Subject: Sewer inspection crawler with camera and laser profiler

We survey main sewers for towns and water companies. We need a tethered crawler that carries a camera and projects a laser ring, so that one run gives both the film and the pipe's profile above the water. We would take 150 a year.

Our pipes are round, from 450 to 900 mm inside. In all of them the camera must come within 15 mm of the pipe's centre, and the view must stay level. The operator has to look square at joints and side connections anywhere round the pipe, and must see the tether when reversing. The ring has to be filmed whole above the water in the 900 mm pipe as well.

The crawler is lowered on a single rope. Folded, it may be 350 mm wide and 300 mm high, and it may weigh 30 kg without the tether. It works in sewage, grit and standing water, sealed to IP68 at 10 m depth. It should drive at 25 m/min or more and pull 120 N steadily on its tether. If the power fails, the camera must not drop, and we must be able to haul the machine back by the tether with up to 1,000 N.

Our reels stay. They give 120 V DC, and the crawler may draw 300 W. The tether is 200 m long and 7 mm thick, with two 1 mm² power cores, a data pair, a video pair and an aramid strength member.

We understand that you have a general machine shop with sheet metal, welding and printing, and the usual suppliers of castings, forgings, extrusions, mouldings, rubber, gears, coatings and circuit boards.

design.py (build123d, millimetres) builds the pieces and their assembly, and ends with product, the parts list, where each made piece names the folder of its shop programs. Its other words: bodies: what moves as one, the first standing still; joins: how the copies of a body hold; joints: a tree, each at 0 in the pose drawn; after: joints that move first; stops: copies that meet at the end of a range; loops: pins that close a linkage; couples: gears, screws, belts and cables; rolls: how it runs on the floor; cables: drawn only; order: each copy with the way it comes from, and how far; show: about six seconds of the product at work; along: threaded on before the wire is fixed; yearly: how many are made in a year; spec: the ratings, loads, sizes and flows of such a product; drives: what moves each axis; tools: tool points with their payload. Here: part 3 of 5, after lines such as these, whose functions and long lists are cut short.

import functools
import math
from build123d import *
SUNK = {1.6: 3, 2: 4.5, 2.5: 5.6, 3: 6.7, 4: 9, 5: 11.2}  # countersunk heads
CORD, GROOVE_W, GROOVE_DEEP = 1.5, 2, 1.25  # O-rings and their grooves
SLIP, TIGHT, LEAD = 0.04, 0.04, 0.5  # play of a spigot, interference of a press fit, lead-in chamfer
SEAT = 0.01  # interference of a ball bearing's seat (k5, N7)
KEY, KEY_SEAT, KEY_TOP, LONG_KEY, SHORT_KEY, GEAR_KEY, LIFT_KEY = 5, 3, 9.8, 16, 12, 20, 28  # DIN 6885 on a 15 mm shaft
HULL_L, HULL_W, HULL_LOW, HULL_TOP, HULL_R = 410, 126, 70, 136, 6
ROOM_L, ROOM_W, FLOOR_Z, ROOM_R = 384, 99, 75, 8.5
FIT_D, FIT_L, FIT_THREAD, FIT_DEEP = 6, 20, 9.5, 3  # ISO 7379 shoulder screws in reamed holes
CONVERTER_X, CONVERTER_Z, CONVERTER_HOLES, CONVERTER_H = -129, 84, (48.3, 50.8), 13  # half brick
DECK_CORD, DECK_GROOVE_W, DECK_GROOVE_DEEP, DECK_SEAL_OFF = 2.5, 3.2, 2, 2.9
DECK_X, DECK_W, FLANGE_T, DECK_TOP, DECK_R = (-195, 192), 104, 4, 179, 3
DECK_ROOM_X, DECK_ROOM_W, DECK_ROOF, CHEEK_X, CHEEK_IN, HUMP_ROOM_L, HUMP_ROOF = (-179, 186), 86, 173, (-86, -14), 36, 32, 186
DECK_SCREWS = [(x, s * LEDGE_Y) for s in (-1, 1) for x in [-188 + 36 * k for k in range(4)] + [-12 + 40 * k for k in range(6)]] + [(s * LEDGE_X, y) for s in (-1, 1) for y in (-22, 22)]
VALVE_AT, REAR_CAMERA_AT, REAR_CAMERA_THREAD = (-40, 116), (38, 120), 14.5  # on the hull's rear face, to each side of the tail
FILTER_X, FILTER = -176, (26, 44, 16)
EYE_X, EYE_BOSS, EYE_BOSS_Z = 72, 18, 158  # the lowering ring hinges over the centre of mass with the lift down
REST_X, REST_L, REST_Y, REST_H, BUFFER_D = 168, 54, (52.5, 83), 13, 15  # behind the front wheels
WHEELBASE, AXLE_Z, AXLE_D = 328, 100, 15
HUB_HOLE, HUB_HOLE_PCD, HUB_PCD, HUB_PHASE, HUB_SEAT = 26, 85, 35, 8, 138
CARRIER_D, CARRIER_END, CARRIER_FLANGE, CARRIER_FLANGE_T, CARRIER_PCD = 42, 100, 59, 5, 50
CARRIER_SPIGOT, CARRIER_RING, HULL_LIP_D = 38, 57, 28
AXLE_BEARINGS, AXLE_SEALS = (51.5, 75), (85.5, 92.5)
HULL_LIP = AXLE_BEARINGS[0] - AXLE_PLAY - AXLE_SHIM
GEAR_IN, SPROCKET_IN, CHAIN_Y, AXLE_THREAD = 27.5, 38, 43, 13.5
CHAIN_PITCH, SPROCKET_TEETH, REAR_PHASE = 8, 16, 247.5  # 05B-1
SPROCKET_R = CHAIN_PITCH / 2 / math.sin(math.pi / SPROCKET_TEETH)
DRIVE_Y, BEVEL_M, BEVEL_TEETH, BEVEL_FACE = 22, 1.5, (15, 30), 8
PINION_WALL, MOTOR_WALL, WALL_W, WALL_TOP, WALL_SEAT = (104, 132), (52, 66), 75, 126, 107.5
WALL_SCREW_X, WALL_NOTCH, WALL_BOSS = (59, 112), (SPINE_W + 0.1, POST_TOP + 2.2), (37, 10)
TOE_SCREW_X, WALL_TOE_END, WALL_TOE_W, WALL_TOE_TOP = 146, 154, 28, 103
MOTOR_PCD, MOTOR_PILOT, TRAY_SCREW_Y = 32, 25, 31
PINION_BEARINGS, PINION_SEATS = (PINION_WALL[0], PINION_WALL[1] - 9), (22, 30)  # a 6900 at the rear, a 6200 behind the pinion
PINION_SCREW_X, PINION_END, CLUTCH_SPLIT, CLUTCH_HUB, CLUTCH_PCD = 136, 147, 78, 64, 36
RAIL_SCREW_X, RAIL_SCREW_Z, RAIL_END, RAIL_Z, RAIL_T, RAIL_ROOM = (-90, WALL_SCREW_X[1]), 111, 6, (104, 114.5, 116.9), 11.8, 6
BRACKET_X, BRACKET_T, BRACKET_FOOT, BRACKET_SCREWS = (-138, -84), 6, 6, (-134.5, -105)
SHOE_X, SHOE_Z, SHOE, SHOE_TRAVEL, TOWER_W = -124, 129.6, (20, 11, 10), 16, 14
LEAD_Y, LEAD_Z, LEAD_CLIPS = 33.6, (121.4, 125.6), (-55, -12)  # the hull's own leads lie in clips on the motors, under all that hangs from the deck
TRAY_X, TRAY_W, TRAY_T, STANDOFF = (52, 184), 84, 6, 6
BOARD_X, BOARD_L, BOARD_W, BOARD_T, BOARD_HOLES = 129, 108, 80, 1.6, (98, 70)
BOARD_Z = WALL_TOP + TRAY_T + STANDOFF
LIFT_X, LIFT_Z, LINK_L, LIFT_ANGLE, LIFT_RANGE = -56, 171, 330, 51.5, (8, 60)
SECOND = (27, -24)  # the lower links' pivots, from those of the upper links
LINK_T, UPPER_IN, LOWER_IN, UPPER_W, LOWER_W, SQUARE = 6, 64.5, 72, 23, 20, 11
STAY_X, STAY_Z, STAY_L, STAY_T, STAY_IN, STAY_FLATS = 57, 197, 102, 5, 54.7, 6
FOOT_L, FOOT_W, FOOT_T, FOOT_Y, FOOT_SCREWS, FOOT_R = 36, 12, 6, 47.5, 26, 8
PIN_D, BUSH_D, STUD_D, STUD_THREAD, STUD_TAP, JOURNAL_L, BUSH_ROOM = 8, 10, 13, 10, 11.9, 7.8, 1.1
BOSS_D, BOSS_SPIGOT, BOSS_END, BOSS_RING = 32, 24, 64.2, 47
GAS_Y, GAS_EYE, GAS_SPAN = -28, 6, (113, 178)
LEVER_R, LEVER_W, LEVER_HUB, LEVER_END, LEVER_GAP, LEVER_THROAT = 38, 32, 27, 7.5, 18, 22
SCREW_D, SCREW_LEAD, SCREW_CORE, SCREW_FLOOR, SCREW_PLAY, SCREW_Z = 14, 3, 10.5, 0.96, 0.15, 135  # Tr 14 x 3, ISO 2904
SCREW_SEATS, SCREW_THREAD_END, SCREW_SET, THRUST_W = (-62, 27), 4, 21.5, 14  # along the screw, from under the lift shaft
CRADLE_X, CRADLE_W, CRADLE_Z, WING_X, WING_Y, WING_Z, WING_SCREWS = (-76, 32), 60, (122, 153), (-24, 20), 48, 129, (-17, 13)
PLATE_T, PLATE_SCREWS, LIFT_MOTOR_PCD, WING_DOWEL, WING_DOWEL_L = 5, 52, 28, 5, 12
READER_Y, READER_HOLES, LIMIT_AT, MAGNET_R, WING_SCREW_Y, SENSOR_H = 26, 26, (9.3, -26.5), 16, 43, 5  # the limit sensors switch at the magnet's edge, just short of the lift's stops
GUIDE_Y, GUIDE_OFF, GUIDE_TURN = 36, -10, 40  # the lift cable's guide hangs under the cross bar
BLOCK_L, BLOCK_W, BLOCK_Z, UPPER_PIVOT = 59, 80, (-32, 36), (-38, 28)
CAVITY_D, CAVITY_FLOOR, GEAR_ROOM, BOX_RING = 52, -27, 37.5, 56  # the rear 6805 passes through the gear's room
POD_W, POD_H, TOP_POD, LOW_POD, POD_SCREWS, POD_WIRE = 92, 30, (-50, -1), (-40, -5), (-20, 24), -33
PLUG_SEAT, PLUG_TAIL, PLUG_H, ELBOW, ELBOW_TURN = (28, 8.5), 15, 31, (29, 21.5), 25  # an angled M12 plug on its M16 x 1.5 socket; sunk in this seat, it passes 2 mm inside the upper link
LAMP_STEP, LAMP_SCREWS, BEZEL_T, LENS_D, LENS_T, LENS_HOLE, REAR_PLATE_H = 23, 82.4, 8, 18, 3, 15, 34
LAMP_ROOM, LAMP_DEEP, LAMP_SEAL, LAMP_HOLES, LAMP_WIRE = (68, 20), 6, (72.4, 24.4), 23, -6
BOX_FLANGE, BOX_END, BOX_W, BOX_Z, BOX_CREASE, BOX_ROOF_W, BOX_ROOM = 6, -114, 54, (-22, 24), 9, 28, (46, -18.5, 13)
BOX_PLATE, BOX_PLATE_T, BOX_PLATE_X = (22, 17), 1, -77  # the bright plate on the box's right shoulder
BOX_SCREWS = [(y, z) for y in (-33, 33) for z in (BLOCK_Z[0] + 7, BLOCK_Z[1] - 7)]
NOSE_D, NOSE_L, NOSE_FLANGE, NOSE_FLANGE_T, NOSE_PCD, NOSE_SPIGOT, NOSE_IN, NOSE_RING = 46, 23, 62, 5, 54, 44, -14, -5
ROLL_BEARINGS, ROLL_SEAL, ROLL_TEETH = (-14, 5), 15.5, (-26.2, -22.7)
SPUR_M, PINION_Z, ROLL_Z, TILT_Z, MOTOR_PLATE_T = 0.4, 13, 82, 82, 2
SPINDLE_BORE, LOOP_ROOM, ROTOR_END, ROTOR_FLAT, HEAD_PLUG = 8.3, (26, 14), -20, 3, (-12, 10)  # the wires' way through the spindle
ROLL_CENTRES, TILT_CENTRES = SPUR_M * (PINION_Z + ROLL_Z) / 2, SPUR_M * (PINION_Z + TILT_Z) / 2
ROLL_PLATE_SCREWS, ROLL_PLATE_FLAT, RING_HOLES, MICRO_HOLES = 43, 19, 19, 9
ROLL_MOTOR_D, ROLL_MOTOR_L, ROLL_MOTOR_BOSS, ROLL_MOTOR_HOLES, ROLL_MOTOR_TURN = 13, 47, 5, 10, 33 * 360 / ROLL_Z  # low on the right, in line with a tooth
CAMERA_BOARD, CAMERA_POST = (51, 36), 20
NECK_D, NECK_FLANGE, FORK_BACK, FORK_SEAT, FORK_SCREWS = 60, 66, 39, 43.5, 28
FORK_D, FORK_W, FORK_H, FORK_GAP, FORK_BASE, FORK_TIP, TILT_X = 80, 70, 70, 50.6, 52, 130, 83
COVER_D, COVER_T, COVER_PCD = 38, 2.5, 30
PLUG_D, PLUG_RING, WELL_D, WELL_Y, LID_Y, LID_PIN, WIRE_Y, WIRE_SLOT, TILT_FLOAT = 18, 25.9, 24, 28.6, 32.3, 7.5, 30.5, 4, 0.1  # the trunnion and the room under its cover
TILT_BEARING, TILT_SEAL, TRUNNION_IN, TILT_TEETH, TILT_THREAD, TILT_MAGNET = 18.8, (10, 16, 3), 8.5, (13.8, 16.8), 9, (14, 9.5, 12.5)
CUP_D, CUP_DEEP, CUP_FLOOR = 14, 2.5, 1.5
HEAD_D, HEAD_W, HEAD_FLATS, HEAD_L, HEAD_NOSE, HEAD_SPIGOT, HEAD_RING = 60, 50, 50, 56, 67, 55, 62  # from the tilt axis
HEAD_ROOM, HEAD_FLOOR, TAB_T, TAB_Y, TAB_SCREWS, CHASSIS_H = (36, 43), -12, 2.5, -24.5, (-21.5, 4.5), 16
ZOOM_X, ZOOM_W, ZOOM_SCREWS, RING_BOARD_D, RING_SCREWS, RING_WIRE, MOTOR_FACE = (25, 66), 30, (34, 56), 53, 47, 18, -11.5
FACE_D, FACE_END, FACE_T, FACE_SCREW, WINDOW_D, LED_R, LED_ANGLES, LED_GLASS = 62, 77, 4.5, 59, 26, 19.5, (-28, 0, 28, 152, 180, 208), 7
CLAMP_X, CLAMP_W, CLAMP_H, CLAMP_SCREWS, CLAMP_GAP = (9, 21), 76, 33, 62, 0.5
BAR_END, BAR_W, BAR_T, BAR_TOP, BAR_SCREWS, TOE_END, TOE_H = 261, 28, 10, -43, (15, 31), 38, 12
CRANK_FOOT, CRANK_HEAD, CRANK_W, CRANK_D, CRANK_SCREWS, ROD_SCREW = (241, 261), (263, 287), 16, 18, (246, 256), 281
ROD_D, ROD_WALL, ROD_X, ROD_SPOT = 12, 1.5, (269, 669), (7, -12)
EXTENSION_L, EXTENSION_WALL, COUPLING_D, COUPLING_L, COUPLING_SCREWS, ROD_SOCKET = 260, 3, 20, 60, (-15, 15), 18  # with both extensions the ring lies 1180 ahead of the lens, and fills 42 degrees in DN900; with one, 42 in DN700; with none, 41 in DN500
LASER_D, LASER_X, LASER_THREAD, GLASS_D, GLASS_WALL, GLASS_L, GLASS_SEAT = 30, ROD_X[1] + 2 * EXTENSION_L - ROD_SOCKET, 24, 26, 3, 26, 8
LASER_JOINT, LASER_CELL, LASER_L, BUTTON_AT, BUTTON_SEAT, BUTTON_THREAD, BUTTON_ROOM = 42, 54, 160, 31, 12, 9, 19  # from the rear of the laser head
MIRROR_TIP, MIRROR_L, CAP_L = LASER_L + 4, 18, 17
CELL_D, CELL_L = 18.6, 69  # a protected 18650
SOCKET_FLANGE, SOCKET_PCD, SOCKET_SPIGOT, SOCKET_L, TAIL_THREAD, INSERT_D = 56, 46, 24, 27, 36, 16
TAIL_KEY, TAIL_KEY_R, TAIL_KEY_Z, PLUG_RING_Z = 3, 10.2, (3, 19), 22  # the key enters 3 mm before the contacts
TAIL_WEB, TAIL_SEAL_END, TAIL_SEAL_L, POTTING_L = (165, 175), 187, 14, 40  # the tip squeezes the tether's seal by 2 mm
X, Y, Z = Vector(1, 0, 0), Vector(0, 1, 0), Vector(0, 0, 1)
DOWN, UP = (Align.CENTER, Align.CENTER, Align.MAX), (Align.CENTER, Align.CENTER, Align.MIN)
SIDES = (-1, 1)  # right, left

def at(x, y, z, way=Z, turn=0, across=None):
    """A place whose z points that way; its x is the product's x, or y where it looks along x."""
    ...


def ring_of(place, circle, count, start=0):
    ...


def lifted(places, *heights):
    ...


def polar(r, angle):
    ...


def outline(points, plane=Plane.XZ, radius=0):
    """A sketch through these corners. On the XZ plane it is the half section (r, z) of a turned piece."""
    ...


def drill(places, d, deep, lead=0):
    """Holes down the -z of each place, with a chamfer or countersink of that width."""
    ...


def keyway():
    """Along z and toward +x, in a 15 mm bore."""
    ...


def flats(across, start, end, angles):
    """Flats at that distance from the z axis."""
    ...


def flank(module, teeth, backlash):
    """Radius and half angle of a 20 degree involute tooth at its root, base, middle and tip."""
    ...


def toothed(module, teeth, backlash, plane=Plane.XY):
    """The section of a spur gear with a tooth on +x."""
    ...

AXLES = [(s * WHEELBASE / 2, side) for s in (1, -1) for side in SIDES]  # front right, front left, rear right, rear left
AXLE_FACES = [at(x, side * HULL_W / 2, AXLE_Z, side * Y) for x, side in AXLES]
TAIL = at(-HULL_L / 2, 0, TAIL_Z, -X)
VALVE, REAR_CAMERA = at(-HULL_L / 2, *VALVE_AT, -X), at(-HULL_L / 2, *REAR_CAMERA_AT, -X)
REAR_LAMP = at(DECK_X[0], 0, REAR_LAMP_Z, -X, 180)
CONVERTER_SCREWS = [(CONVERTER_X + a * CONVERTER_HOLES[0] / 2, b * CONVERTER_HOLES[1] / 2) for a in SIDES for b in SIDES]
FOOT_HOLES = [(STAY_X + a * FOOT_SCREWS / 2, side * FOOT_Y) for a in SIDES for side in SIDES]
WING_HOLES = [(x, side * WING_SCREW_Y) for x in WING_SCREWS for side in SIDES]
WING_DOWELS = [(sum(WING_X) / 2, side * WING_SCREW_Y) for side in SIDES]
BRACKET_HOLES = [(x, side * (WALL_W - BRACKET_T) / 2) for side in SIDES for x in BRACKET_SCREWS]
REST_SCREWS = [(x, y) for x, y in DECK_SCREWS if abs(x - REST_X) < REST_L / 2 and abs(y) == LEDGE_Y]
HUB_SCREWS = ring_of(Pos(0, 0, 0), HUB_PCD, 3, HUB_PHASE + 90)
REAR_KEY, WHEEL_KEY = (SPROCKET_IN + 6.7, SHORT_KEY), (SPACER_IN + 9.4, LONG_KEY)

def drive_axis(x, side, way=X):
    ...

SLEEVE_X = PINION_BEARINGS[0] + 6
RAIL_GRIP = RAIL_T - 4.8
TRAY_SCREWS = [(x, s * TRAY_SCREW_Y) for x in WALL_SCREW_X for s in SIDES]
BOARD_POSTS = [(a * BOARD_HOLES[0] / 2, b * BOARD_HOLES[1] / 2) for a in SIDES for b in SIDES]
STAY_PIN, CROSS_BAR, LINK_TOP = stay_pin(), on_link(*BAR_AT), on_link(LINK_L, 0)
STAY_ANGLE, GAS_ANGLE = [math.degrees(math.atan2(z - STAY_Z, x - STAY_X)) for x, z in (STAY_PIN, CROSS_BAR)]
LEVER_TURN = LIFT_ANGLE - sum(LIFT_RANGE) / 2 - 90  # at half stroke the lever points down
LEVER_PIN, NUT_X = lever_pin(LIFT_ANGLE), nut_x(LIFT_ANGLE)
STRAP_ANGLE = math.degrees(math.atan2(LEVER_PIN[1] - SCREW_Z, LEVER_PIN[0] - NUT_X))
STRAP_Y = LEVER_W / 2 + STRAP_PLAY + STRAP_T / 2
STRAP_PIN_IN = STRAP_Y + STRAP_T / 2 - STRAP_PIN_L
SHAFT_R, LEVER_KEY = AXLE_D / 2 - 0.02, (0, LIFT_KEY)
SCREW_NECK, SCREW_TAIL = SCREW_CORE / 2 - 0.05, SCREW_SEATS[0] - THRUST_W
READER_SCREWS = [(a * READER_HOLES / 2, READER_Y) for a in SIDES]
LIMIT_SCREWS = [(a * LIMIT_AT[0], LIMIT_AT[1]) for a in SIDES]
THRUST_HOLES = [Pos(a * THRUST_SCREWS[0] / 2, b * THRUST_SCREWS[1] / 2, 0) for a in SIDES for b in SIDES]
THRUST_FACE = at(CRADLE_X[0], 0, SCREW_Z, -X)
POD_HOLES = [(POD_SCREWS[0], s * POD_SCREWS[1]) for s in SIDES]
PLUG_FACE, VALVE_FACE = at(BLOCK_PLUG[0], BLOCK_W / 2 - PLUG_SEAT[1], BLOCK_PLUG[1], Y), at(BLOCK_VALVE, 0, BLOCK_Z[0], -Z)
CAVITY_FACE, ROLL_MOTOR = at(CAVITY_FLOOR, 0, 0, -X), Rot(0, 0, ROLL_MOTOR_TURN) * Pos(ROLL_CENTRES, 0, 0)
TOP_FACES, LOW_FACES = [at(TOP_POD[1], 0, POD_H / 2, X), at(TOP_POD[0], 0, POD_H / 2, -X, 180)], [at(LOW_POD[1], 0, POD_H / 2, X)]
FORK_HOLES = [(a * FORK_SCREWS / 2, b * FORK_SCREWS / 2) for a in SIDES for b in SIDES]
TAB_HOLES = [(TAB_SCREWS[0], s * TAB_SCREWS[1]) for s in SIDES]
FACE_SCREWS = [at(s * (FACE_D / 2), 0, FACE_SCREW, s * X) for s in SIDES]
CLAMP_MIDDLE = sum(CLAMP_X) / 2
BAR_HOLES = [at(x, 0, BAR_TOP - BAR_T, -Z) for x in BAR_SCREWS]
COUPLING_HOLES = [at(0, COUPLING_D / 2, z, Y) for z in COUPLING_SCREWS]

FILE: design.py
# ================================================================ Bought parts

def turned(points):
    with BuildPart() as part:
        revolve(outline(points), Axis.Z)
    return part.part


def tube(bore, d, start, end):
    return turned([(bore / 2, start), (d / 2, start), (d / 2, end), (bore / 2, end)])


@functools.cache
def make_screw(standard, d, length):
    """The head bears on z = 0 and the shank points down; a countersunk head or a set screw ends at z = 0."""
    if standard == "ISO4762":
        wide = {2: 3.8, 2.5: 4.5, 3: 5.5, 4: 7, 5: 8.5, 6: 10, 8: 13}[d] / 2
        top, head = d, [(d / 2, 0), (wide, 0), (wide, d, d / 10)]
    elif standard == "ISO7380":
        wide = {2.5: 4.7, 3: 5.7, 4: 7.6, 5: 9.5, 6: 10.5}[d] / 2
        top, head = 0.55 * d, [(d / 2, 0), (wide, 0), (wide, 0.08 * d), (0.9 * wide, 0.23 * d), (0.7 * wide, 0.41 * d), (0.45 * wide, 0.55 * d)]
    elif standard == "ISO4026":
        top, head = 0, [(d / 2, 0)]
    else:
        top, head = 0, [(d / 2, (d - SUNK[d]) / 2), (SUNK[d] / 2 - 0.02, -0.02), (SUNK[d] / 2 - 0.02, 0)]
    with BuildPart() as screw:
        revolve(outline([(0, -length), (d / 2, -length, 0.11 * d), *head, (0, top)]), Axis.Z)
        with BuildSketch(Plane.XY.offset(top)):
            RegularPolygon({"ISO4762": 0.39, "ISO4026": 0.25}.get(standard, 0.31) * d, 6, major_radius=False)
        extrude(amount=-(0.55 if standard == "ISO4762" else 0.38) * d, mode=Mode.SUBTRACT)
    return screw.part


BEARINGS = {"6002": (15, 32, 9), "6900": (10, 22, 6), "6200": (10, 30, 9), "6802": (15, 24, 5), "6805": (25, 37, 7), "MR128": (8, 12, 2.5), "3200": (10, 30, THRUST_W)}


@functools.cache
def make_ring(size, outer):
    bore, d, wide = BEARINGS[size]
    split = bore + 0.315 * (d - bore)
    return tube(split + 0.2, d, 0, wide) if outer else tube(bore, split, 0, wide)


@functools.cache
def make_o_ring(bore):
    with BuildPart() as ring:
        Torus((bore + CORD) / 2, CORD / 2)
    return ring.part


def make_cord_seal(length, wide, radius, cord):
    """An O-ring as it lies in a groove with rounded corners."""
    with BuildSketch(mode=Mode.PRIVATE) as path:
        RectangleRounded(length, wide, radius) if 2 * radius < wide else SlotOverall(length, wide)
    with BuildPart() as ring:
        with BuildSketch(Plane((0, wide / 2, 0), z_dir=X)):
            Circle(cord / 2)
        sweep(path=path.wire())
    return ring.part


def make_lip_seal(d, outside, wide=7):
    """The air side lies on z = 0."""
    r, room = d / 2, (outside - d) / 2
    ring = [(0.93, 0), (1, 0.1), (1, 0.9), (0.93, 1), (0.76, 1), (0.72, 0.95), (0.72, 0.28)]
    lip = [(0.3, 0.28), (0.25, 0.42), (0.3, 0.56), (0.36, 0.8), (0.3, 0.95), (0.23, 0.95), (0, 0.72), (0.205, 0.28), (0.22, 0)]
    return turned([(r + a * room, b * wide) for a, b in ring] + [(r + a * wide, b * wide) for a, b in lip])


def make_twin_seal(d, outside, wide=7):
    """Two lips back to back: one holds the water out, the other the air in."""
    half = [(1, 0.9), (0.93, 1), (0.76, 1), (0.72, 0.58), (0.36, 0.58), (0.4, 0.88), (0.26, 0.97), (0, 0.8)]
    return turned([((d + a * (outside - d)) / 2, b * wide) for a, b in half + [(0.2, 0.5)] + [(a, 1 - b) for a, b in half[::-1]]])


def make_bush(bore, d, length, flange):
    """The flange's underside lies on z = 0, the body goes down."""
    return turned([(bore / 2, 1), (flange / 2, 1), (flange / 2, 0), (d / 2, 0), (d / 2, 1 - length, 0.4), (bore / 2, 1 - length)])


def make_key(length):
    with BuildPart() as key:
        with BuildSketch():
            SlotOverall(length, KEY)
        extrude(amount=KEY)
    return key.part


def make_square_key(length):
    with BuildPart() as key:
        Box(length, KEY, KEY, align=UP)
    return key.part


def make_dowel(d, length):
    """m6, for a hole reamed H7."""
    return turned([(0, 0), ((d + SEAT) / 2, 0, 0.08 * d), ((d + SEAT) / 2, length, 0.08 * d), (0, length)])


def make_shoulder_screw():
    with BuildPart() as screw:
        revolve(outline([(0, -FIT_L - FIT_THREAD), (2.5, -FIT_L - FIT_THREAD, 0.5), (2.5, -FIT_L), (FIT_D / 2 - 0.01, -FIT_L, 0.2), (FIT_D / 2 - 0.01, 0), (5, 0), (5, 4.5, 0.4), (0, 4.5)]), Axis.Z)
        with BuildSketch(Plane.XY.offset(4.5)):
            RegularPolygon(1.5, 6, major_radius=False)
        extrude(amount=-2.5, mode=Mode.SUBTRACT)
    return screw.part


def make_lifting_eye():
    """Its ring, 20 wide inside, is folded forward onto the deck; the foot seats on z = 0."""
    with BuildPart() as eye:
        revolve(outline([(0, -13), (4, -13, 0.8), (4, 0), (9.5, 0), (9.5, 9, 2), (0, 9)]), Axis.Z)
        with BuildSketch(Plane.XY.offset(1.5)):
            with Locations((11.5, 0)):
                RectangleRounded(40, 32, 13)
                RectangleRounded(28, 20, 7, mode=Mode.SUBTRACT)
        ring = extrude(amount=6, mode=Mode.PRIVATE)
        add(ring.fillet(2.5, ring.edges().filter_by(Plane.XY)))
        with BuildSketch(Plane.XY.offset(9)):
            RegularPolygon(2.5, 6, major_radius=False)
        extrude(amount=-4, mode=Mode.SUBTRACT)
    return eye.part


REST_TOP = HULL_TOP + FLANGE_T + REST_H
LOW_ANGLE = math.radians(LIFT_RANGE[0])
BUFFER_H = LIFT_Z + SECOND[1] + (REST_X - LIFT_X - SECOND[0]) * math.tan(LOW_ANGLE) - (LOWER_W + BUFFER_D) / 2 / math.cos(LOW_ANGLE) - REST_TOP  # to the centre of its dome


def make_buffer():
    with BuildPart() as buffer:
        revolve(outline([(0, -10), (2, -10, 0.4), (2, 0), (BUFFER_D / 2, 0), (BUFFER_D / 2, BUFFER_H), (0, BUFFER_H)]), Axis.Z)
        with Locations((0, 0, BUFFER_H)):
            Sphere(BUFFER_D / 2, 0, 90, align=UP)
    return buffer.part


def make_lead_clip():
    """Sits on a drive motor's case, with its slot along z; x and y are the product's y and z."""
    with BuildPart() as clip:
        with BuildSketch():
            with Locations((LEAD_Y, AXLE_Z + 10)):
                Rectangle(6.4, LEAD_Z[1] + 2.8 - AXLE_Z - 10, align=(Align.CENTER, Align.MIN))
            with Locations((DRIVE_Y, AXLE_Z)):
                Circle(20.8, mode=Mode.SUBTRACT)
            with Locations((LEAD_Y, sum(LEAD_Z) / 2)):
                SlotCenterToCenter(LEAD_Z[1] - LEAD_Z[0], 4.4, 90, mode=Mode.SUBTRACT)
            with Locations((LEAD_Y, LEAD_Z[1] + 2)):
                Rectangle(2.6, 4, mode=Mode.SUBTRACT)
        extrude(amount=6, both=True)
    return clip.part


def make_cable_guide():
    """Grips a rod along z; the cable slides through its eye along x."""
    with BuildPart() as guide:
        Cylinder(6.2, 11.6)
        with Locations(at(0, GUIDE_OFF, 0, X)):
            Cylinder(5.5, 10)
        drill([Pos(0, 0, 6)], PIN_D - 0.04, 12)
        drill([at(7, GUIDE_OFF, 0, X)], 7.5, 14)
    return guide.part


def make_circlip(seat, thick, wide, lug):
    """DIN 471, on the floor of its groove."""
    with BuildPart() as clip:
        with BuildSketch():
            with Locations((0, 0.2 * wide)):
                Circle(seat / 2 + 0.8 * wide)
            with Locations((0, -0.3 * seat)):
                Rectangle(10, seat, align=(Align.CENTER, Align.MAX))
            Circle(seat / 2 + lug, mode=Mode.INTERSECT)
            Circle(seat / 2, mode=Mode.SUBTRACT)
            Rectangle(3.3, seat, align=(Align.CENTER, Align.MAX), mode=Mode.SUBTRACT)
            with Locations(*[(s * 3.3, -math.sqrt((seat / 2 + lug - 1.7) ** 2 - 3.3**2)) for s in SIDES]):
                Circle(0.85, mode=Mode.SUBTRACT)
        extrude(amount=thick)
    return clip.part


def make_disc_spring(bore, d, thick, high):
    """DIN 2093, as fitted; its outer edge lies on z = 0."""
    return turned([(d / 2, 0), (d / 2, thick), (bore / 2, high), (bore / 2, high - thick)])


def make_ring_nut(d, high, edge):
    with BuildPart() as nut:
        revolve(outline([(d / 2, 0), (9, 0, 0.3), (9, high, edge), (d / 2, high)]), Axis.Z)
        with PolarLocations(9, 4):
            Box(2.4, 2.5, high, align=UP, mode=Mode.SUBTRACT)
    return nut.part


def make_e_clip():
    with BuildPart() as clip:
        with BuildSketch():
            Circle(7)
            Circle(3.5, mode=Mode.SUBTRACT)
            Rectangle(14, 5.84, align=(Align.MIN, Align.CENTER), mode=Mode.SUBTRACT)
        extrude(amount=0.9)
    return clip.part


def make_gland():
    with BuildPart() as gland:
        revolve(outline([(3, -8), (6, -8), (6, 5.5), (8.4, 5.5), (8.4, 16.5), (6, 22), (3, 22)]), Axis.Z)
        with BuildSketch():
            RegularPolygon(7.5, 6, major_radius=False)
            Circle(5, mode=Mode.SUBTRACT)
        extrude(amount=3.5)
    return gland.part


def make_lift_connector():
    """A panel socket, with its solder cups, and its angled M12 plug, whose cable leaves toward -x."""
    with BuildPart() as plug:
        revolve(outline([(0, -PLUG_TAIL - 4), (4.5, -PLUG_TAIL - 4), (4.5, -PLUG_TAIL), (8, -PLUG_TAIL, 0.8), (8, 4.5), (10, 4.5, 0.5), (10, 14.5), (9.5, 15), (9.5, PLUG_H, 2), (0, PLUG_H)]), Axis.Z)
        with BuildSketch():
            RegularPolygon(10, 6, major_radius=False, rotation=ELBOW_TURN)
        extrude(amount=4)
        with Locations(at(0, 0, ELBOW[1], -X)):
            Cone(9, 7, ELBOW[0], align=UP)
    return plug.part


def make_standoff(d, across, high, stud, deep):
    """Male and female; it seats on z = 0."""
    corner = 0.59 * across
    with BuildPart() as post:
        revolve(outline([(0, -stud), (d / 2, -stud, 0.3), (d / 2, -0.75), (0.39 * d, -0.75), (0.39 * d, 0), (corner, 0, 0.08 * across), (corner, high, 0.08 * across), (d / 2, high), (d / 2, high - deep), (0, high - deep)]), Axis.Z)
        flats(across / 2, 0, high, range(0, 360, 60))
    return post.part


def make_fill_valve():
    with BuildPart() as valve:
        revolve(outline([(1.5, -9), (4, -9), (4, 6), (5, 6), (5, 16, 1), (0, 16), (0, 4), (1.5, 4)]), Axis.Z)
        with BuildSketch():
            RegularPolygon(6, 6, major_radius=False)
            Circle(3, mode=Mode.SUBTRACT)
        extrude(amount=4)
    return valve.part


def d_bore(d, flat, start, end):
    """A bore with a flat toward +y."""
    with BuildSketch(Plane.XY.offset(start), mode=Mode.PRIVATE) as bore:
        Circle(d / 2)
        with Locations((0, flat + d / 2)):
            Rectangle(d, d, mode=Mode.SUBTRACT)
    extrude(bore.sketch, amount=end - start, mode=Mode.SUBTRACT)


def bevel_teeth(teeth, mate, start, inner):
    """A straight bevel wheel with its apex at the origin and its body toward +z; inner: the corners of its hub."""
    cone, reach = math.atan2(teeth, mate), BEVEL_M * math.hypot(teeth, mate) / 2
    along, out = Vector(math.sin(cone), 0, math.cos(cone)), Vector(math.cos(cone), 0, -math.sin(cone))
    spot = lambda far, high: (lambda p: (p.X, p.Z))((along * reach + out * high) * (far / reach))
    toe, count = reach - BEVEL_FACE, teeth / math.cos(cone)
    revolve(outline([spot(toe, -1.6 * BEVEL_M), spot(toe, BEVEL_M), spot(reach, BEVEL_M), spot(reach, -1.6 * BEVEL_M), *inner]), Axis.Z)
    shape = [polar(r, 180 / count - half) for r, half in flank(BEVEL_M, count, 0.16)]
    side = [(x - BEVEL_M * count / 2, y) for x, y in dict.fromkeys(shape)] + [(1.3 * BEVEL_M, shape[-1][1] + 0.2)]
    gap = side + [(x, -y) for x, y in side[::-1]]
    cut = loft([outline([(x * f, y * f) for x, y in gap], Plane(along * reach * f, out, along)) for f in (toe / reach - 0.05, 1.05)], ruled=True, mode=Mode.PRIVATE)
    with PolarLocations(0, teeth, start):
        add(cut, mode=Mode.SUBTRACT)


def make_bevel_gear():
    with BuildPart() as gear:
        back, front = SPROCKET_IN - DRIVE_Y, GEAR_IN - DRIVE_Y
        bevel_teeth(*BEVEL_TEETH[::-1], 0, [(15, back), (AXLE_D / 2, back), (AXLE_D / 2, front), (12, front), (12, 9.2)])
        keyway()
    return gear.part


def make_bevel_pinion():
    with BuildPart() as pinion:
        back = WHEELBASE / 2 - PINION_WALL[1]
        bevel_teeth(*BEVEL_TEETH, 180 / BEVEL_TEETH[0], [(8.5, 24.5), (8.5, back - 1), (6.5, back - 1), (6.5, back), (4.1, back), (4.1, back - 1.5), (0, back - 1.5), (0, 16.1)])
        d_bore(8, 3.02, 0, back)
        drill([at(0, 8.5, WHEELBASE / 2 - PINION_SCREW_X, Y)], 4, 6)
    return pinion.part


def make_sprocket():
    with BuildPart() as sprocket:
        revolve(outline([(AXLE_D / 2, SPROCKET_IN), (13, SPROCKET_IN), (13, AXLE_BEARINGS[0] - 0.8), (10.1, AXLE_BEARINGS[0] - 0.8), (10.1, AXLE_BEARINGS[0]), (AXLE_D / 2, AXLE_BEARINGS[0])]), Axis.Z)
        with BuildSketch(Plane.XY.offset(CHAIN_Y)):
            Circle(SPROCKET_R + 1.7)
            Circle(12, mode=Mode.SUBTRACT)
            with PolarLocations(SPROCKET_R, SPROCKET_TEETH):
                Circle(2.53, mode=Mode.SUBTRACT)
                Polygon((-1, -2.3), (3, -3.8), (3, 3.8), (-1, 2.3), align=None, mode=Mode.SUBTRACT)
        extrude(amount=1.4, both=True)
        keyway()
    return sprocket.part


def make_chain():
    """05B-1, round two sprockets on the x axis."""
    run, wrap = WHEELBASE // CHAIN_PITCH, SPROCKET_TEETH // 2
    half = [Vector(CHAIN_PITCH * k - WHEELBASE / 2, SPROCKET_R) for k in range(run)] + [Vector(WHEELBASE / 2, 0) + Vector(*polar(SPROCKET_R, 90 - 180 * k / wrap)) for k in range(wrap)]
    pins = half + [-p for p in half]
    links = [Location((p + q) / 2, math.degrees(math.atan2(q.Y - p.Y, q.X - p.X))) for p, q in zip(pins, pins[1:] + pins[:1])]
    with BuildPart() as chain:
        with BuildSketch():
            with Locations(*pins):
                Circle(2.5)
        extrude(amount=3.2, both=True)
        for plates, z, thick in ((links[::2], 1.5, 0.9), (links[1::2], 2.45, 0.75)):
            with BuildSketch(Plane.XY.offset(z), Plane.XY.offset(-z - thick)):
                with Locations(*plates):
                    SlotCenterToCenter(CHAIN_PITCH, 7.1)
            extrude(amount=thick)
    return chain.part


def make_gearmotor(d, gear, length, pilot, circle, thread, shaft):
    """Its face lies on z = 0 and the motor runs down; the plug sits on the encoder's cap."""
    with BuildPart() as motor:
        revolve(outline([(0, -length), (0.45 * d, -length, 1), (0.45 * d, 12 - length), (d / 2 - 0.2, 12 - length), (d / 2 - 0.2, -gear), (d / 2, -gear), (d / 2, 0, 0.4), (pilot / 2 - 0.02, 0), (pilot / 2 - 0.02, 2.5, 0.3),
                         (shaft / 2 + 0.05, 2.5), (shaft / 2 + 0.05, -8), (0, -8)]), Axis.Z)
        with Locations((0, 0, -length)):
            Box(15, 6, 4, align=DOWN)
        drill(ring_of(Pos(0, 0, 0), circle, 4, 45), thread, 8)
    return motor.part


def make_motor_shaft(d, length, flat, inside):
    with BuildPart() as shaft:
        revolve(outline([(0, -inside), (d / 2, -inside), (d / 2, length, d / 20), (0, length)]), Axis.Z)
        flats(flat, min(4, length / 4), length, [90])
    return shaft.part


def make_clutch_field():
    with BuildPart() as field:
        revolve(outline([(10.05, CLUTCH_SPLIT + 8.3), (21, CLUTCH_SPLIT + 8.3), (21, PINION_WALL[0], 0.4), (10.05, PINION_WALL[0])]), Axis.Z)
        drill(ring_of(Pos(0, 0, PINION_WALL[0]), CLUTCH_PCD, 2, 90), 3, 8)
    return field.part


def make_clutch_rotor():
    # Rotor and armature as one, as they are with the current on; without it they part and the wheels run free
    with BuildPart() as rotor:
        revolve(outline([(0, CLUTCH_HUB), (11, CLUTCH_HUB), (11, CLUTCH_HUB + 6), (20.5, CLUTCH_HUB + 6), (20.5, CLUTCH_SPLIT - 1), (19, CLUTCH_SPLIT - 1), (19, CLUTCH_SPLIT + 1), (20.5, CLUTCH_SPLIT + 1),
                         (20.5, CLUTCH_SPLIT + 8), (10, CLUTCH_SPLIT + 8), (10, PINION_WALL[0] - 2), (0, PINION_WALL[0] - 2)]), Axis.Z)
        d_bore(12, 5, CLUTCH_HUB, CLUTCH_SPLIT - 1)
        d_bore(10, 4, CLUTCH_SPLIT + 1, PINION_WALL[0])
        drill([Pos(0, 0, PINION_WALL[0])], 10, 5.2)
    return rotor.part


def make_micro_motor():
    """N20 with the long gearbox of the 1000:1 ratio: its face lies on z = 0, its two screws along y."""
    with BuildPart() as motor:
        Box(10, 12, 12.5, align=DOWN)
        with BuildSketch(Plane.XY.offset(-12.5)):
            Circle(6)
            Rectangle(9.9, 12, mode=Mode.INTERSECT)
        extrude(amount=-15)
        with Locations((0, 0, -27.5)):
            Box(3, 10, 1.5, align=DOWN)
        Cylinder(2, 0.8, align=UP)
        drill([Pos(0, 0, 0.8)], 3.06, 5.8)
        drill(ring_of(Pos(0, 0, 0), MICRO_HOLES, 2, 90), 1.6, 3.2)
    return motor.part

def make_roll_motor():
    """Its face lies on z = 0, its two screws along y."""
    r, boss = ROLL_MOTOR_D / 2, ROLL_MOTOR_BOSS / 2
    with BuildPart() as motor:
        revolve(outline([(0, -ROLL_MOTOR_L), (r - 0.1, -ROLL_MOTOR_L, 0.5), (r - 0.1, -26), (r, -26), (r, 0, 0.2), (boss, 0), (boss, 0.8), (1.53, 0.8), (1.53, -5), (0, -5)]), Axis.Z)
        drill(ring_of(Pos(0, 0, 0), ROLL_MOTOR_HOLES, 2, 90), 1.6, 3.2)
    return motor.part


def make_pinion():
    with BuildPart() as pinion:
        extrude(toothed(SPUR_M, PINION_Z, 0.05, Plane.XY.offset(MOTOR_PLATE_T + 0.3)), amount=3.2)
        d_bore(3 + SLIP, 1 + SLIP / 2, 0, 6)  # the flat drives it, retaining compound keeps it on
    return pinion.part


def make_block(length, wide, high, holes=(), d=0):
    with BuildPart() as block:
        with BuildSketch():
            RectangleRounded(length, wide, 1)
        extrude(amount=high)
        if holes:
            drill([Pos(x, y, high) for x, y in holes], d, high)
    return block.part


def make_slip_ring():
    with BuildPart() as ring:
        revolve(outline([(4.05, 0), (12, 0), (12, 3), (6.25, 3), (6.25, 19), (0, 19), (0, 12), (4.05, 12)]), Axis.Z)
        drill(ring_of(Pos(0, 0, 3), RING_HOLES, 2, 90), 2.2, 3)
    return ring.part


def make_slip_ring_rotor():
    with BuildPart() as rotor:
        revolve(outline([(0, ROTOR_END - 20), (3.9, ROTOR_END - 20), (3.9, ROTOR_END, 0.5), (0, ROTOR_END)]), Axis.Z)
        flats(ROTOR_FLAT, CAVITY_FLOOR, ROTOR_END, [0])
    return rotor.part


def make_zoom_module():
    with BuildPart() as module:
        with BuildSketch(Plane.YZ.offset(ZOOM_X[0])):
            RectangleRounded(ZOOM_W, 33, 4)
        extrude(amount=ZOOM_X[1] - ZOOM_X[0])
        with Locations(at(ZOOM_X[1], 0, 0, X)):
            Cylinder(10.5, 6, align=UP)
        drill([at(ZOOM_X[1] + 6, 0, 0, X)], 15, 1, 1)
        drill([at(x, -ZOOM_W / 2, 0, -Y) for x in ZOOM_SCREWS], 2, 4.2)
    return module.part


def make_gas_tube():
    """From its eye at the origin along -x."""
    with BuildPart() as part:
        with Locations(at(-6, 0, 0, -X)):
            Cylinder(2.9, 6, align=UP)
        with Locations(at(-12, 0, 0, -X)):
            Cylinder(7.5, 88, align=UP)
        Cylinder(7, GAS_EYE)
        drill([Pos(0, 0, GAS_EYE / 2)], PIN_D + 0.1, GAS_EYE)
        drill([at(-100, 0, 0, -X)], 6.1, 84)
    return part.part


def make_gas_rod():
    with BuildPart() as part:
        with Locations(at(6, 0, 0, X)):
            Cylinder(2.99, 89, align=UP)
        Cylinder(7, GAS_EYE)
        drill([Pos(0, 0, GAS_EYE / 2)], PIN_D + 0.1, GAS_EYE)
    return part.part


def make_contact_insert(pins):
    """Six contacts, from the mating face at z = 0 backward. The pins' insert seats on a collar with a notch for the key; the sockets' insert has a rib."""
    with BuildPart() as insert:
        Cylinder(INSERT_D / 2 - 0.05, 20, align=DOWN)
        if pins:
            Cylinder(TAIL_KEY_R + 0.5, 0.8, align=UP)
            drill([Pos(TAIL_KEY_R, 0, 0.8)], TAIL_KEY + 0.1, 0.8)
        else:
            Box(INSERT_D / 2 + 0.5, TAIL_KEY, 8, align=(Align.MIN, Align.CENTER, Align.MAX))
        with PolarLocations(4, 6):
            Cylinder(0.8, 6, align=UP) if pins else Cylinder(0.82, 7, align=DOWN, mode=Mode.SUBTRACT)
    return insert.part


def make_disc(d, thick):
    with BuildPart() as disc:
        Cylinder(d / 2, thick, align=UP)
    return disc.part


def make_rear_camera():
    with BuildPart() as camera:
        revolve(outline([(0, -REAR_CAMERA_THREAD), (8, -REAR_CAMERA_THREAD, 0.5), (8, 0), (10.5, 0), (10.5, 10, 0.5), (6, 10), (5, 9), (0, 9)]), Axis.Z)
        flats(9.5, 3, 10, (0, 180))
    return camera.part


def make_lamp_lens():
    return turned([(0, -6), (2.2, -6), (2.2, -7.5), (3, -7.5), (LENS_HOLE / 2 - 0.2, 0), (LENS_D / 2, 0), (LENS_D / 2, LENS_T), (0, LENS_T)])


def make_led_window():
    """Its stem reaches down to the LED and leads the light out through the bezel."""
    return turned([(0, -5.1), (2, -5.1), (LED_GLASS / 2 - 0.85, 0), (LED_GLASS / 2, 0), (LED_GLASS / 2, 2), (0, 2)])


def make_push_button():
    return turned([(0, -16), (4.5, -16), (4.5, -8), (6, -8), (6, 0), (7.5, 0), (7.5, 2, 0.5), (4.5, 2), (4.5, 3.5, 0.5), (0, 3.5)])


def make_laser_cell():
    return turned([(0, 0), (CELL_D / 2, 0, 0.4), (CELL_D / 2, CELL_L - 1.2, 0.4), (3.3, CELL_L - 1.2), (3.3, CELL_L), (0, CELL_L)])


def make_cone_mirror():
    return turned([(0, 0), (4, 4), (4, MIRROR_L), (0, MIRROR_L)])


# ================================================================ Where every copy stands

def pair(x, out, z, way=None, turn=0):
    """Right and left; z points outward unless a way is given."""
    return [at(x, s * out, z, way or s * Y, turn) for s in SIDES]


FLIP, HOME = Rot(180, 0, 0), [Pos(0, 0, 0)]
FIXED = [at(x, 0, AXLE_Z, side * Y) for x, side in AXLES]
TURNING = [p * Rot(0, 0, REAR_PHASE * (x < 0)) for p, (x, _) in zip(FIXED, AXLES)]
DRIVES = [drive_axis(0, side) for side in SIDES]
SHAFTS = [p * Rot(0, 0, 180 * (side > 0)) for p, side in zip(DRIVES, SIDES)]
PINIONS = [drive_axis(WHEELBASE / 2, side, -X) * Rot(0, 0, 180 * (side < 0)) for side in SIDES]
LIFT = at(LIFT_X, 0, LIFT_Z, -Y, LEVER_TURN)
BOSSES = pair(LIFT_X, 0, LIFT_Z)
CRADLE = Pos(LIFT_X, 0, 0)
SCREW_AT = at(LIFT_X, 0, SCREW_Z, X, -360 * ((NUT_X - LIFT_X) / SCREW_LEAD + 0.5))  # its thread lies in the nut's groove
MOTOR_PLATE = at(LIFT_X + CRADLE_X[1], 0, SCREW_Z, X)
RAILS = [at(sum(RAIL_SCREW_X) / 2, s * WALL_W / 2, 0, s * Y, 180 * (s > 0)) for s in SIDES]
SHOE_SEATS = [at(SHOE_X, s * (WALL_W / 2 - BRACKET_T), SHOE_Z, -s * Y) for s in SIDES]
LOWER_FOOT, LOWER_TOP = (LIFT_X + SECOND[0], LIFT_Z + SECOND[1]), (LINK_TOP[0] + SECOND[0], LINK_TOP[1] + SECOND[1])
PIVOTS = [p for (x, z), out in ((LINK_TOP, UPPER_IN), (LOWER_FOOT, LOWER_IN), (LOWER_TOP, LOWER_IN)) for p in pair(x, out, z)]
STAY_SHAFT, BAR = at(STAY_X, 0, STAY_Z, -Y, STAY_ANGLE), at(CROSS_BAR[0], 0, CROSS_BAR[1], -Y)
CAMERA_X, CAMERA_Z = LINK_TOP[0] - UPPER_PIVOT[0], LINK_TOP[1] - UPPER_PIVOT[1]
CARRIER = Pos(CAMERA_X, 0, CAMERA_Z)
SHOULDER = Plane((BOX_PLATE_X, -(BOX_W + BOX_ROOF_W) / 4, (BOX_CREASE + BOX_Z[1]) / 2), X, (0, BOX_CREASE - BOX_Z[1], (BOX_W - BOX_ROOF_W) / 2)).location
ROLL, HEAD = CARRIER * at(0, 0, 0, X), CARRIER * Pos(TILT_X, 0, 0)
PODS = [CARRIER * Pos(0, 0, BLOCK_Z[1]), CARRIER * Pos(0, 0, BLOCK_Z[0]) * FLIP]
LAMPS = [PODS[0] * TOP_FACES[0], PODS[0] * TOP_FACES[1], PODS[1] * LOW_FACES[0], REAR_LAMP]
ROLL_PLATE = CARRIER * CAVITY_FACE
CAMERA_BOARD_AT = ROLL_PLATE * Pos(0, 0, MOTOR_PLATE_T + CAMERA_POST)
MICROS = [ROLL_PLATE * ROLL_MOTOR * Pos(0, 0, MOTOR_PLATE_T) * FLIP, HEAD * at(TILT_CENTRES, MOTOR_FACE, 0, -Y)]
TRUNNIONS = [CARRIER * at(TILT_X, 0, 0, s * Y) for s in SIDES]
FACE, LASER = HEAD * at(0, 0, 0, X), CARRIER * at(LASER_X, 0, 0, X)
GUIDE = at(CROSS_BAR[0], GUIDE_Y, CROSS_BAR[1], -Y, GUIDE_TURN)
LIFT_PLUG, COUPLINGS = CARRIER * PLUG_FACE * Rot(0, 0, -ELBOW_TURN), lifted([ROLL], ROD_X[1], ROD_X[1] + EXTENSION_L)
LENSES = {"Lamp lens": [(1,), (1,), (0, 2), (1,)], "Flood lens": [(0, 2), (0, 2), (1,), (0, 2)]}  # the windows of each lamp; the lower pod's spots shine past the profiler's bar
BEARING_PLACES = {
    "Axle": ("6002", lifted(FIXED, *AXLE_BEARINGS)),
    "Pinion": ("6900", lifted(DRIVES, PINION_BEARINGS[0])),
    "Pinion front": ("6200", lifted(DRIVES, PINION_BEARINGS[1])),
    "Screw thrust": ("3200", lifted([SCREW_AT], SCREW_TAIL)),
    "Screw front": ("6802", lifted([SCREW_AT], SCREW_SEATS[1])),
    "Roll": ("6805", lifted([ROLL], *ROLL_BEARINGS)),
    "Tilt": ("MR128", lifted(TRUNNIONS, TILT_BEARING)),
}
O_RINGS = {  # bore, places
    "Carrier O-ring": (CARRIER_SPIGOT - 2.5, lifted(FIXED, CARRIER_RING + 1)),
    "Boss O-ring": (BOSS_SPIGOT - 2.5, lifted(BOSSES, BOSS_RING + 1)),
    "Tail O-ring": (SOCKET_SPIGOT - 2.5, lifted([TAIL], -5, PLUG_RING_Z + 1)),
    "Pod O-ring": (8, [p * Pos(POD_WIRE, 0, CORD / 2 - GROOVE_DEEP) for p in PODS]),
    "Box O-ring": (BOX_RING, lifted([ROLL], GROOVE_DEEP - CORD / 2 - BLOCK_L)),
    "Housing O-ring": (NOSE_SPIGOT - 2.5, lifted([ROLL], NOSE_RING + 1)),
    "Fork O-ring": (NECK_FLANGE - 2.5, lifted([ROLL], FORK_BACK + 2.1)),
    "Fork screw O-ring": (4, [ROLL * Pos(x, y, FORK_SEAT + CORD / 2 - GROOVE_DEEP) for x, y in FORK_HOLES]),
    "Cover O-ring": (WELL_D - 2.5, lifted(TRUNNIONS, LID_Y + 1.5)),
    "Trunnion O-ring": (PLUG_D - 2.5, lifted(TRUNNIONS, PLUG_RING + 1)),
    "Bezel O-ring": (HEAD_SPIGOT - 2.5, lifted([FACE], HEAD_RING + 1)),
    "Laser O-ring": (23.5, lifted([LASER], LASER_JOINT + 2)),
}
SCREWS = {  # standard, thread, length, places; all are A4-80 and set with thread lock
    "Deck screw": ("ISO7380", 4, 12, [Pos(x, y, HULL_TOP + FLANGE_T) for x, y in DECK_SCREWS if (x, y) not in REST_SCREWS]),
    "Rest screw": ("ISO7380", 4, 25, [Pos(x, y, REST_TOP) for x, y in REST_SCREWS]),
    "Carrier screw": ("ISO4762", 4, 12, [p for face in lifted(AXLE_FACES, CARRIER_FLANGE_T) for p in ring_of(face, CARRIER_PCD, 4, 45)]),
    "Hub screw": ("ISO4762", 5, 16, [face * p for face in lifted(TURNING, HUB_SEAT) for p in HUB_SCREWS]),
    "Wheel screw": ("ISO4762", 8, 16, lifted(TURNING, HUB_SEAT)),
    "Rail screw": ("ISO4762", 4, 12, [p for x in RAIL_SCREW_X for p in pair(x, WALL_W / 2 + RAIL_GRIP, RAIL_SCREW_Z)]),
    "Bracket screw": ("ISO4762", 3, 12, [Pos(x, y, CONVERTER_Z + BRACKET_FOOT) for x, y in BRACKET_HOLES]),
    "Shoe screw": ("ISO4762", 5, 16, lifted(SHOE_SEATS, 1)),
    "Motor screw": ("ISO7380", 4, 20, [p for face in lifted(DRIVES, MOTOR_WALL[1]) for p in ring_of(face, MOTOR_PCD, 4, 45)]),
    "Clutch screw": ("ISO4762", 3, 35, [p for face in lifted(DRIVES, PINION_WALL[1]) for p in ring_of(face, CLUTCH_PCD, 2, 90)]),
    "Toe screw": ("ISO4762", 6, 25, [Pos(TOE_SCREW_X, 0, WALL_TOE_TOP)]),
    "Pinion set screw": ("ISO4026", 4, 5, [p * at(0, 8, PINION_SCREW_X, Y) for p in SHAFTS]),
    "Converter screw": ("ISO4762", 3, 20, [Pos(x, y, CONVERTER_Z + CONVERTER_H) for x, y in CONVERTER_SCREWS]),
    "Tray screw": ("ISO4762", 3, 12, [Pos(x, y, WALL_TOP + TRAY_T) for x, y in TRAY_SCREWS]),
    "Board screw": ("ISO4762", 3, 5, [Pos(BOARD_X + x, y, BOARD_Z + BOARD_T) for x, y in BOARD_POSTS]),
    "Socket screw": ("ISO4762", 4, 12, ring_of(TAIL * Pos(0, 0, 5), SOCKET_PCD, 4, 45)),
    "Cradle screw": ("ISO7380", 4, 16, [CRADLE * at(x, y, WING_Z, -Z) for x, y in WING_HOLES]),
    "Plate screw": ("ISO4762", 4, 12, ring_of(MOTOR_PLATE * Pos(0, 0, PLATE_T), PLATE_SCREWS, 2)),
    "Lift motor screw": ("ISO10642", 3, 10, ring_of(MOTOR_PLATE * at(0, 0, 0, -Z), LIFT_MOTOR_PCD, 4, 45)),
    "Screw set screw": ("ISO4026", 4, 5, [SCREW_AT * at(0, 8, SCREW_SET, Y)]),
    "Thrust screw": ("ISO4762", 4, 12, [CRADLE * THRUST_FACE * Pos(0, 0, PLATE_T) * p for p in THRUST_HOLES]),
    "Sensor screw": ("ISO4762", 2.5, 10, [CRADLE * Pos(x, y, CRADLE_Z[1] + SENSOR_H) for x, y in READER_SCREWS + LIMIT_SCREWS]),
    "Lift shaft screw": ("ISO7380", 6, 12, lifted(BOSSES, UPPER_IN + LINK_T + 1.6)),
    "Pivot screw": ("ISO7380", 4, 8, lifted(PIVOTS, JOURNAL_L - BUSH_ROOM + 1)),
    "Cross bar screw": ("ISO7380", 5, 16, pair(CROSS_BAR[0], UPPER_IN + LINK_T, CROSS_BAR[1])),
    "Stay screw": ("ISO7380", 4, 8, pair(STAY_X, STAY_IN + STAY_T + 0.8, STAY_Z)),
    "Foot screw": ("ISO4762", 4, 14, [Pos(x, y, DECK_TOP + FOOT_T) for x, y in FOOT_HOLES]),
    "Pod screw": ("ISO4762", 4, 30, [p * Pos(x, y, POD_H - 6) for p in PODS for x, y in POD_HOLES]),
    "Lamp screw": ("ISO4762", 3, 10, [p for face in lifted(LAMPS, BEZEL_T - 4) for p in ring_of(face, LAMP_SCREWS, 2)]),
    "Lamp board screw": ("ISO4762", 2.5, 6, [p for face in lifted(LAMPS, BOARD_T - LAMP_DEEP) for p in ring_of(face, LAMP_HOLES, 2)]),
    "Box screw": ("ISO4762", 4, 14, [CARRIER * at(-BLOCK_L - BOX_FLANGE, y, z, -X) for y, z in BOX_SCREWS]),
    "Housing screw": ("ISO4762", 3, 12, ring_of(ROLL * Pos(0, 0, NOSE_FLANGE_T), NOSE_PCD, 4, 45)),
    "Camera board screw": ("ISO4762", 2.5, 6, ring_of(CAMERA_BOARD_AT * Pos(0, 0, BOARD_T), ROLL_PLATE_SCREWS, 2)),
    "Slip ring screw": ("ISO4762", 2, 5, ring_of(ROLL_PLATE * Pos(0, 0, MOTOR_PLATE_T + 3), RING_HOLES, 2, 90)),
    "Micro motor screw": ("DIN965", 1.6, 4, [p for face, circle in zip(lifted(MICROS, MOTOR_PLATE_T), (ROLL_MOTOR_HOLES, MICRO_HOLES)) for p in ring_of(face, circle, 2, 90)]),
    "Fork screw": ("ISO10642", 3, 16, [ROLL * Pos(x, y, FORK_BASE) for x, y in FORK_HOLES]),
    "Cover screw": ("ISO10642", 2.5, 10, [p for face in lifted(TRUNNIONS, FORK_W / 2 + COVER_T) for p in ring_of(face, COVER_PCD, 3)]),
    "Tilt screw": ("ISO7380", 5, 8, [TRUNNIONS[0] * at(0, 0, TRUNNION_IN - CUP_FLOOR, -Z)]),
    "Zoom screw": ("ISO10642", 2, 6, [HEAD * at(x, 0.2 - HEAD_ROOM[0] / 2, 0, -Y) for x in ZOOM_SCREWS]),
    "Chassis screw": ("ISO10642", 2, 6, [HEAD * at(HEAD_NOSE, y, z, X) for y, z in TAB_HOLES]),
    "Ring board screw": ("ISO4762", 2, 6, ring_of(FACE * Pos(0, 0, HEAD_NOSE + BOARD_T), RING_SCREWS, 2, 90)),
    "Bezel screw": ("ISO10642", 2, 8, [FACE * p for p in FACE_SCREWS]),
    "Clamp screw": ("ISO4762", 4, 40, [CARRIER * Pos(CLAMP_MIDDLE, s * CLAMP_SCREWS / 2, CLAMP_H) for s in SIDES]),
    "Bar screw": ("ISO7380", 6, 20, [CARRIER * p for p in BAR_HOLES]),
    "Crank screw": ("ISO10642", 4, 16, [CARRIER * at(x, 0, BAR_TOP - BAR_T, -Z) for x in CRANK_SCREWS]),
    "Rod set screw": ("ISO4026", 4, 4, [CARRIER * at(ROD_SCREW, 0, -ROD_D / 2 - 4, -Z), CARRIER * Pos(LASER_X + 8, 0, ROD_D / 2 + 4)] + [c * p for c in COUPLINGS for p in COUPLING_HOLES]),
}
PLACES = {
    "Hull": HOME, "Deck": HOME, "Deck seal": [Pos(0, 0, HULL_TOP - DECK_GROOVE_DEEP + DECK_CORD / 2)], "Fill valve": [VALVE, CARRIER * VALVE_FACE], "Desiccant": [at(CONVERTER_X - 25, 20, DECK_ROOF, -Z)],
    "Lifting eye": [Pos(EYE_X, 0, DECK_TOP)], "Link rest": [at(REST_X, 0, HULL_TOP + FLANGE_T, Z, 180 * (s < 0)) for s in SIDES], "Buffer": pair(REST_X, LOWER_IN + LINK_T / 2, REST_TOP, Z),
    "Axle carrier": FIXED, "Axle shim": lifted(FIXED, HULL_LIP), "Front axle": TURNING[:2], "Rear axle": TURNING[2:],
    "Axle seal": [face * p for face in lifted(FIXED, AXLE_SEALS[1]) for p in (FLIP, *HOME)],  # back to back, with grease between: the inner lip holds the air, the outer one the water
    "Wheel spacer": TURNING, "Hub": TURNING, "Tyre": TURNING, "Sprocket": TURNING, "Bevel gear": lifted(TURNING[:2], DRIVE_Y), "Chain": pair(0, CHAIN_Y, AXLE_Z, -Y),
    "Wear strip": [Pos(0, s * CHAIN_Y, FLOOR_Z) for s in SIDES], "Chain rail": RAILS, "Chain bracket": pair(0, (WALL_W - BRACKET_T) / 2, 0, -Y), "Chain shoe": pair(SHOE_X, (WALL_W + SHOE[2]) / 2, SHOE_Z, -Y),
    "Shoe washer": SHOE_SEATS, "Lead clip": [at(x, 0, 0, s * X, 180 * (s < 0)) for s in SIDES for x in LEAD_CLIPS],
    "Long key": [p * at(AXLE_D / 2 - KEY_SEAT, 0, WHEEL_KEY[0], X, across=Z) for p in TURNING], "Gear key": [p * at(AXLE_D / 2 - KEY_SEAT, 0, GEAR_IN + GEAR_KEY / 2, X, across=Z) for p in TURNING[:2]],
    "Short key": [p * at(AXLE_D / 2 - KEY_SEAT, 0, REAR_KEY[0], X, across=Z) for p in TURNING[2:]], "Lift key": [LIFT * at(SHAFT_R - KEY_SEAT, 0, LEVER_KEY[0], X, across=Z)],
    "Circlip": lifted(TURNING[:2], GEAR_IN - 1) + lifted(TURNING[2:], SPROCKET_IN - 1) + lifted([LIFT], -LEVER_W / 2 - 1),
    "Motor bulkhead": HOME, "Pinion bulkhead": HOME, "Bulkhead screw": [Pos(x, 0, WALL_SEAT) for x in WALL_SCREW_X], "Bearing sleeve": lifted(DRIVES, SLEEVE_X), "Pinion shaft": SHAFTS, "Bevel pinion": PINIONS,
    "Drive motor": lifted(DRIVES, MOTOR_WALL[0]), "Drive motor shaft": lifted(SHAFTS, MOTOR_WALL[0]), "Clutch field": DRIVES, "Clutch rotor": SHAFTS,
    "Converter": [Pos(CONVERTER_X, 0, CONVERTER_Z)], "Input filter": [Pos(FILTER_X, 0, FLOOR_Z)],
    "Tray": [Pos(0, 0, WALL_TOP)], "Standoff": [Pos(BOARD_X + x, y, WALL_TOP + TRAY_T) for x, y in BOARD_POSTS], "Main board": [Pos(BOARD_X, 0, BOARD_Z)],
    "Tail socket": [TAIL], "Tail barrel": [TAIL], "Tail nut": [TAIL], "Tail tip": [TAIL], "Socket insert": lifted([TAIL], 10), "Plug insert": [TAIL * Pos(0, 0, 11) * FLIP],
    "Tail key": [TAIL * Pos(TAIL_KEY_R, 0, TAIL_KEY_Z[0])], "Tether potting": lifted([TAIL], TAIL_WEB[0] - POTTING_L), "Tether seal": lifted([TAIL], (TAIL_WEB[1] + TAIL_SEAL_END - TAIL_SEAL_L) / 2), "Tether washer": lifted([TAIL], TAIL_SEAL_END),
    "Lift shaft": [LIFT], "Lift lever": [LIFT], "Limit magnet": [LIFT * Pos(MAGNET_R, 0, LEVER_W / 2 - 2)], "Encoder ring": lifted([LIFT], -READER_Y - 4), "Lift boss": BOSSES,
    "Lift bush": [p * FLIP for p in lifted(BOSSES, CHEEK_IN + 1)], "Lift seal": lifted(BOSSES, BOSS_END - 7.5),
    "Lift screw": [SCREW_AT], "Lift nut": [at(NUT_X, 0, SCREW_Z, X)], "Lift strap": pair(NUT_X, STRAP_Y, SCREW_Z, -Y, STRAP_ANGLE), "Strap pin": pair(NUT_X, STRAP_PIN_IN, SCREW_Z) + pair(LEVER_PIN[0], STRAP_PIN_IN, LEVER_PIN[1]),
    "Lift cradle": [CRADLE], "Cradle dowel": [CRADLE * Pos(x, y, HULL_TOP - WING_DOWEL_L / 2) for x, y in WING_DOWELS], "Thrust cap": [CRADLE * THRUST_FACE], "Thrust nut": [SCREW_AT * Pos(0, 0, SCREW_TAIL) * FLIP],
    "Lift motor plate": [MOTOR_PLATE], "Lift motor": [MOTOR_PLATE * Pos(0, 0, PLATE_T) * Rot(0, 180, 0)], "Lift motor shaft": [SCREW_AT * Pos(0, 0, CRADLE_X[1] + PLATE_T) * Rot(0, 180, 0)],
    "Encoder reader": [CRADLE * Pos(0, READER_Y, CRADLE_Z[1])], "Limit sensor": [CRADLE * Pos(x, y + 3, CRADLE_Z[1]) for x, y in LIMIT_SCREWS],
    "Upper link": pair(LIFT_X, UPPER_IN + LINK_T / 2, LIFT_Z, -Y, LIFT_ANGLE), "Lower link": pair(LOWER_FOOT[0], LOWER_IN + LINK_T / 2, LOWER_FOOT[1], -Y, LIFT_ANGLE),
    "Deck stud": pair(LOWER_FOOT[0], DECK_W / 2, LOWER_FOOT[1]), "Upper stud": pair(LINK_TOP[0], BLOCK_W / 2, LINK_TOP[1]), "Lower stud": pair(LOWER_TOP[0], BLOCK_W / 2, LOWER_TOP[1]),
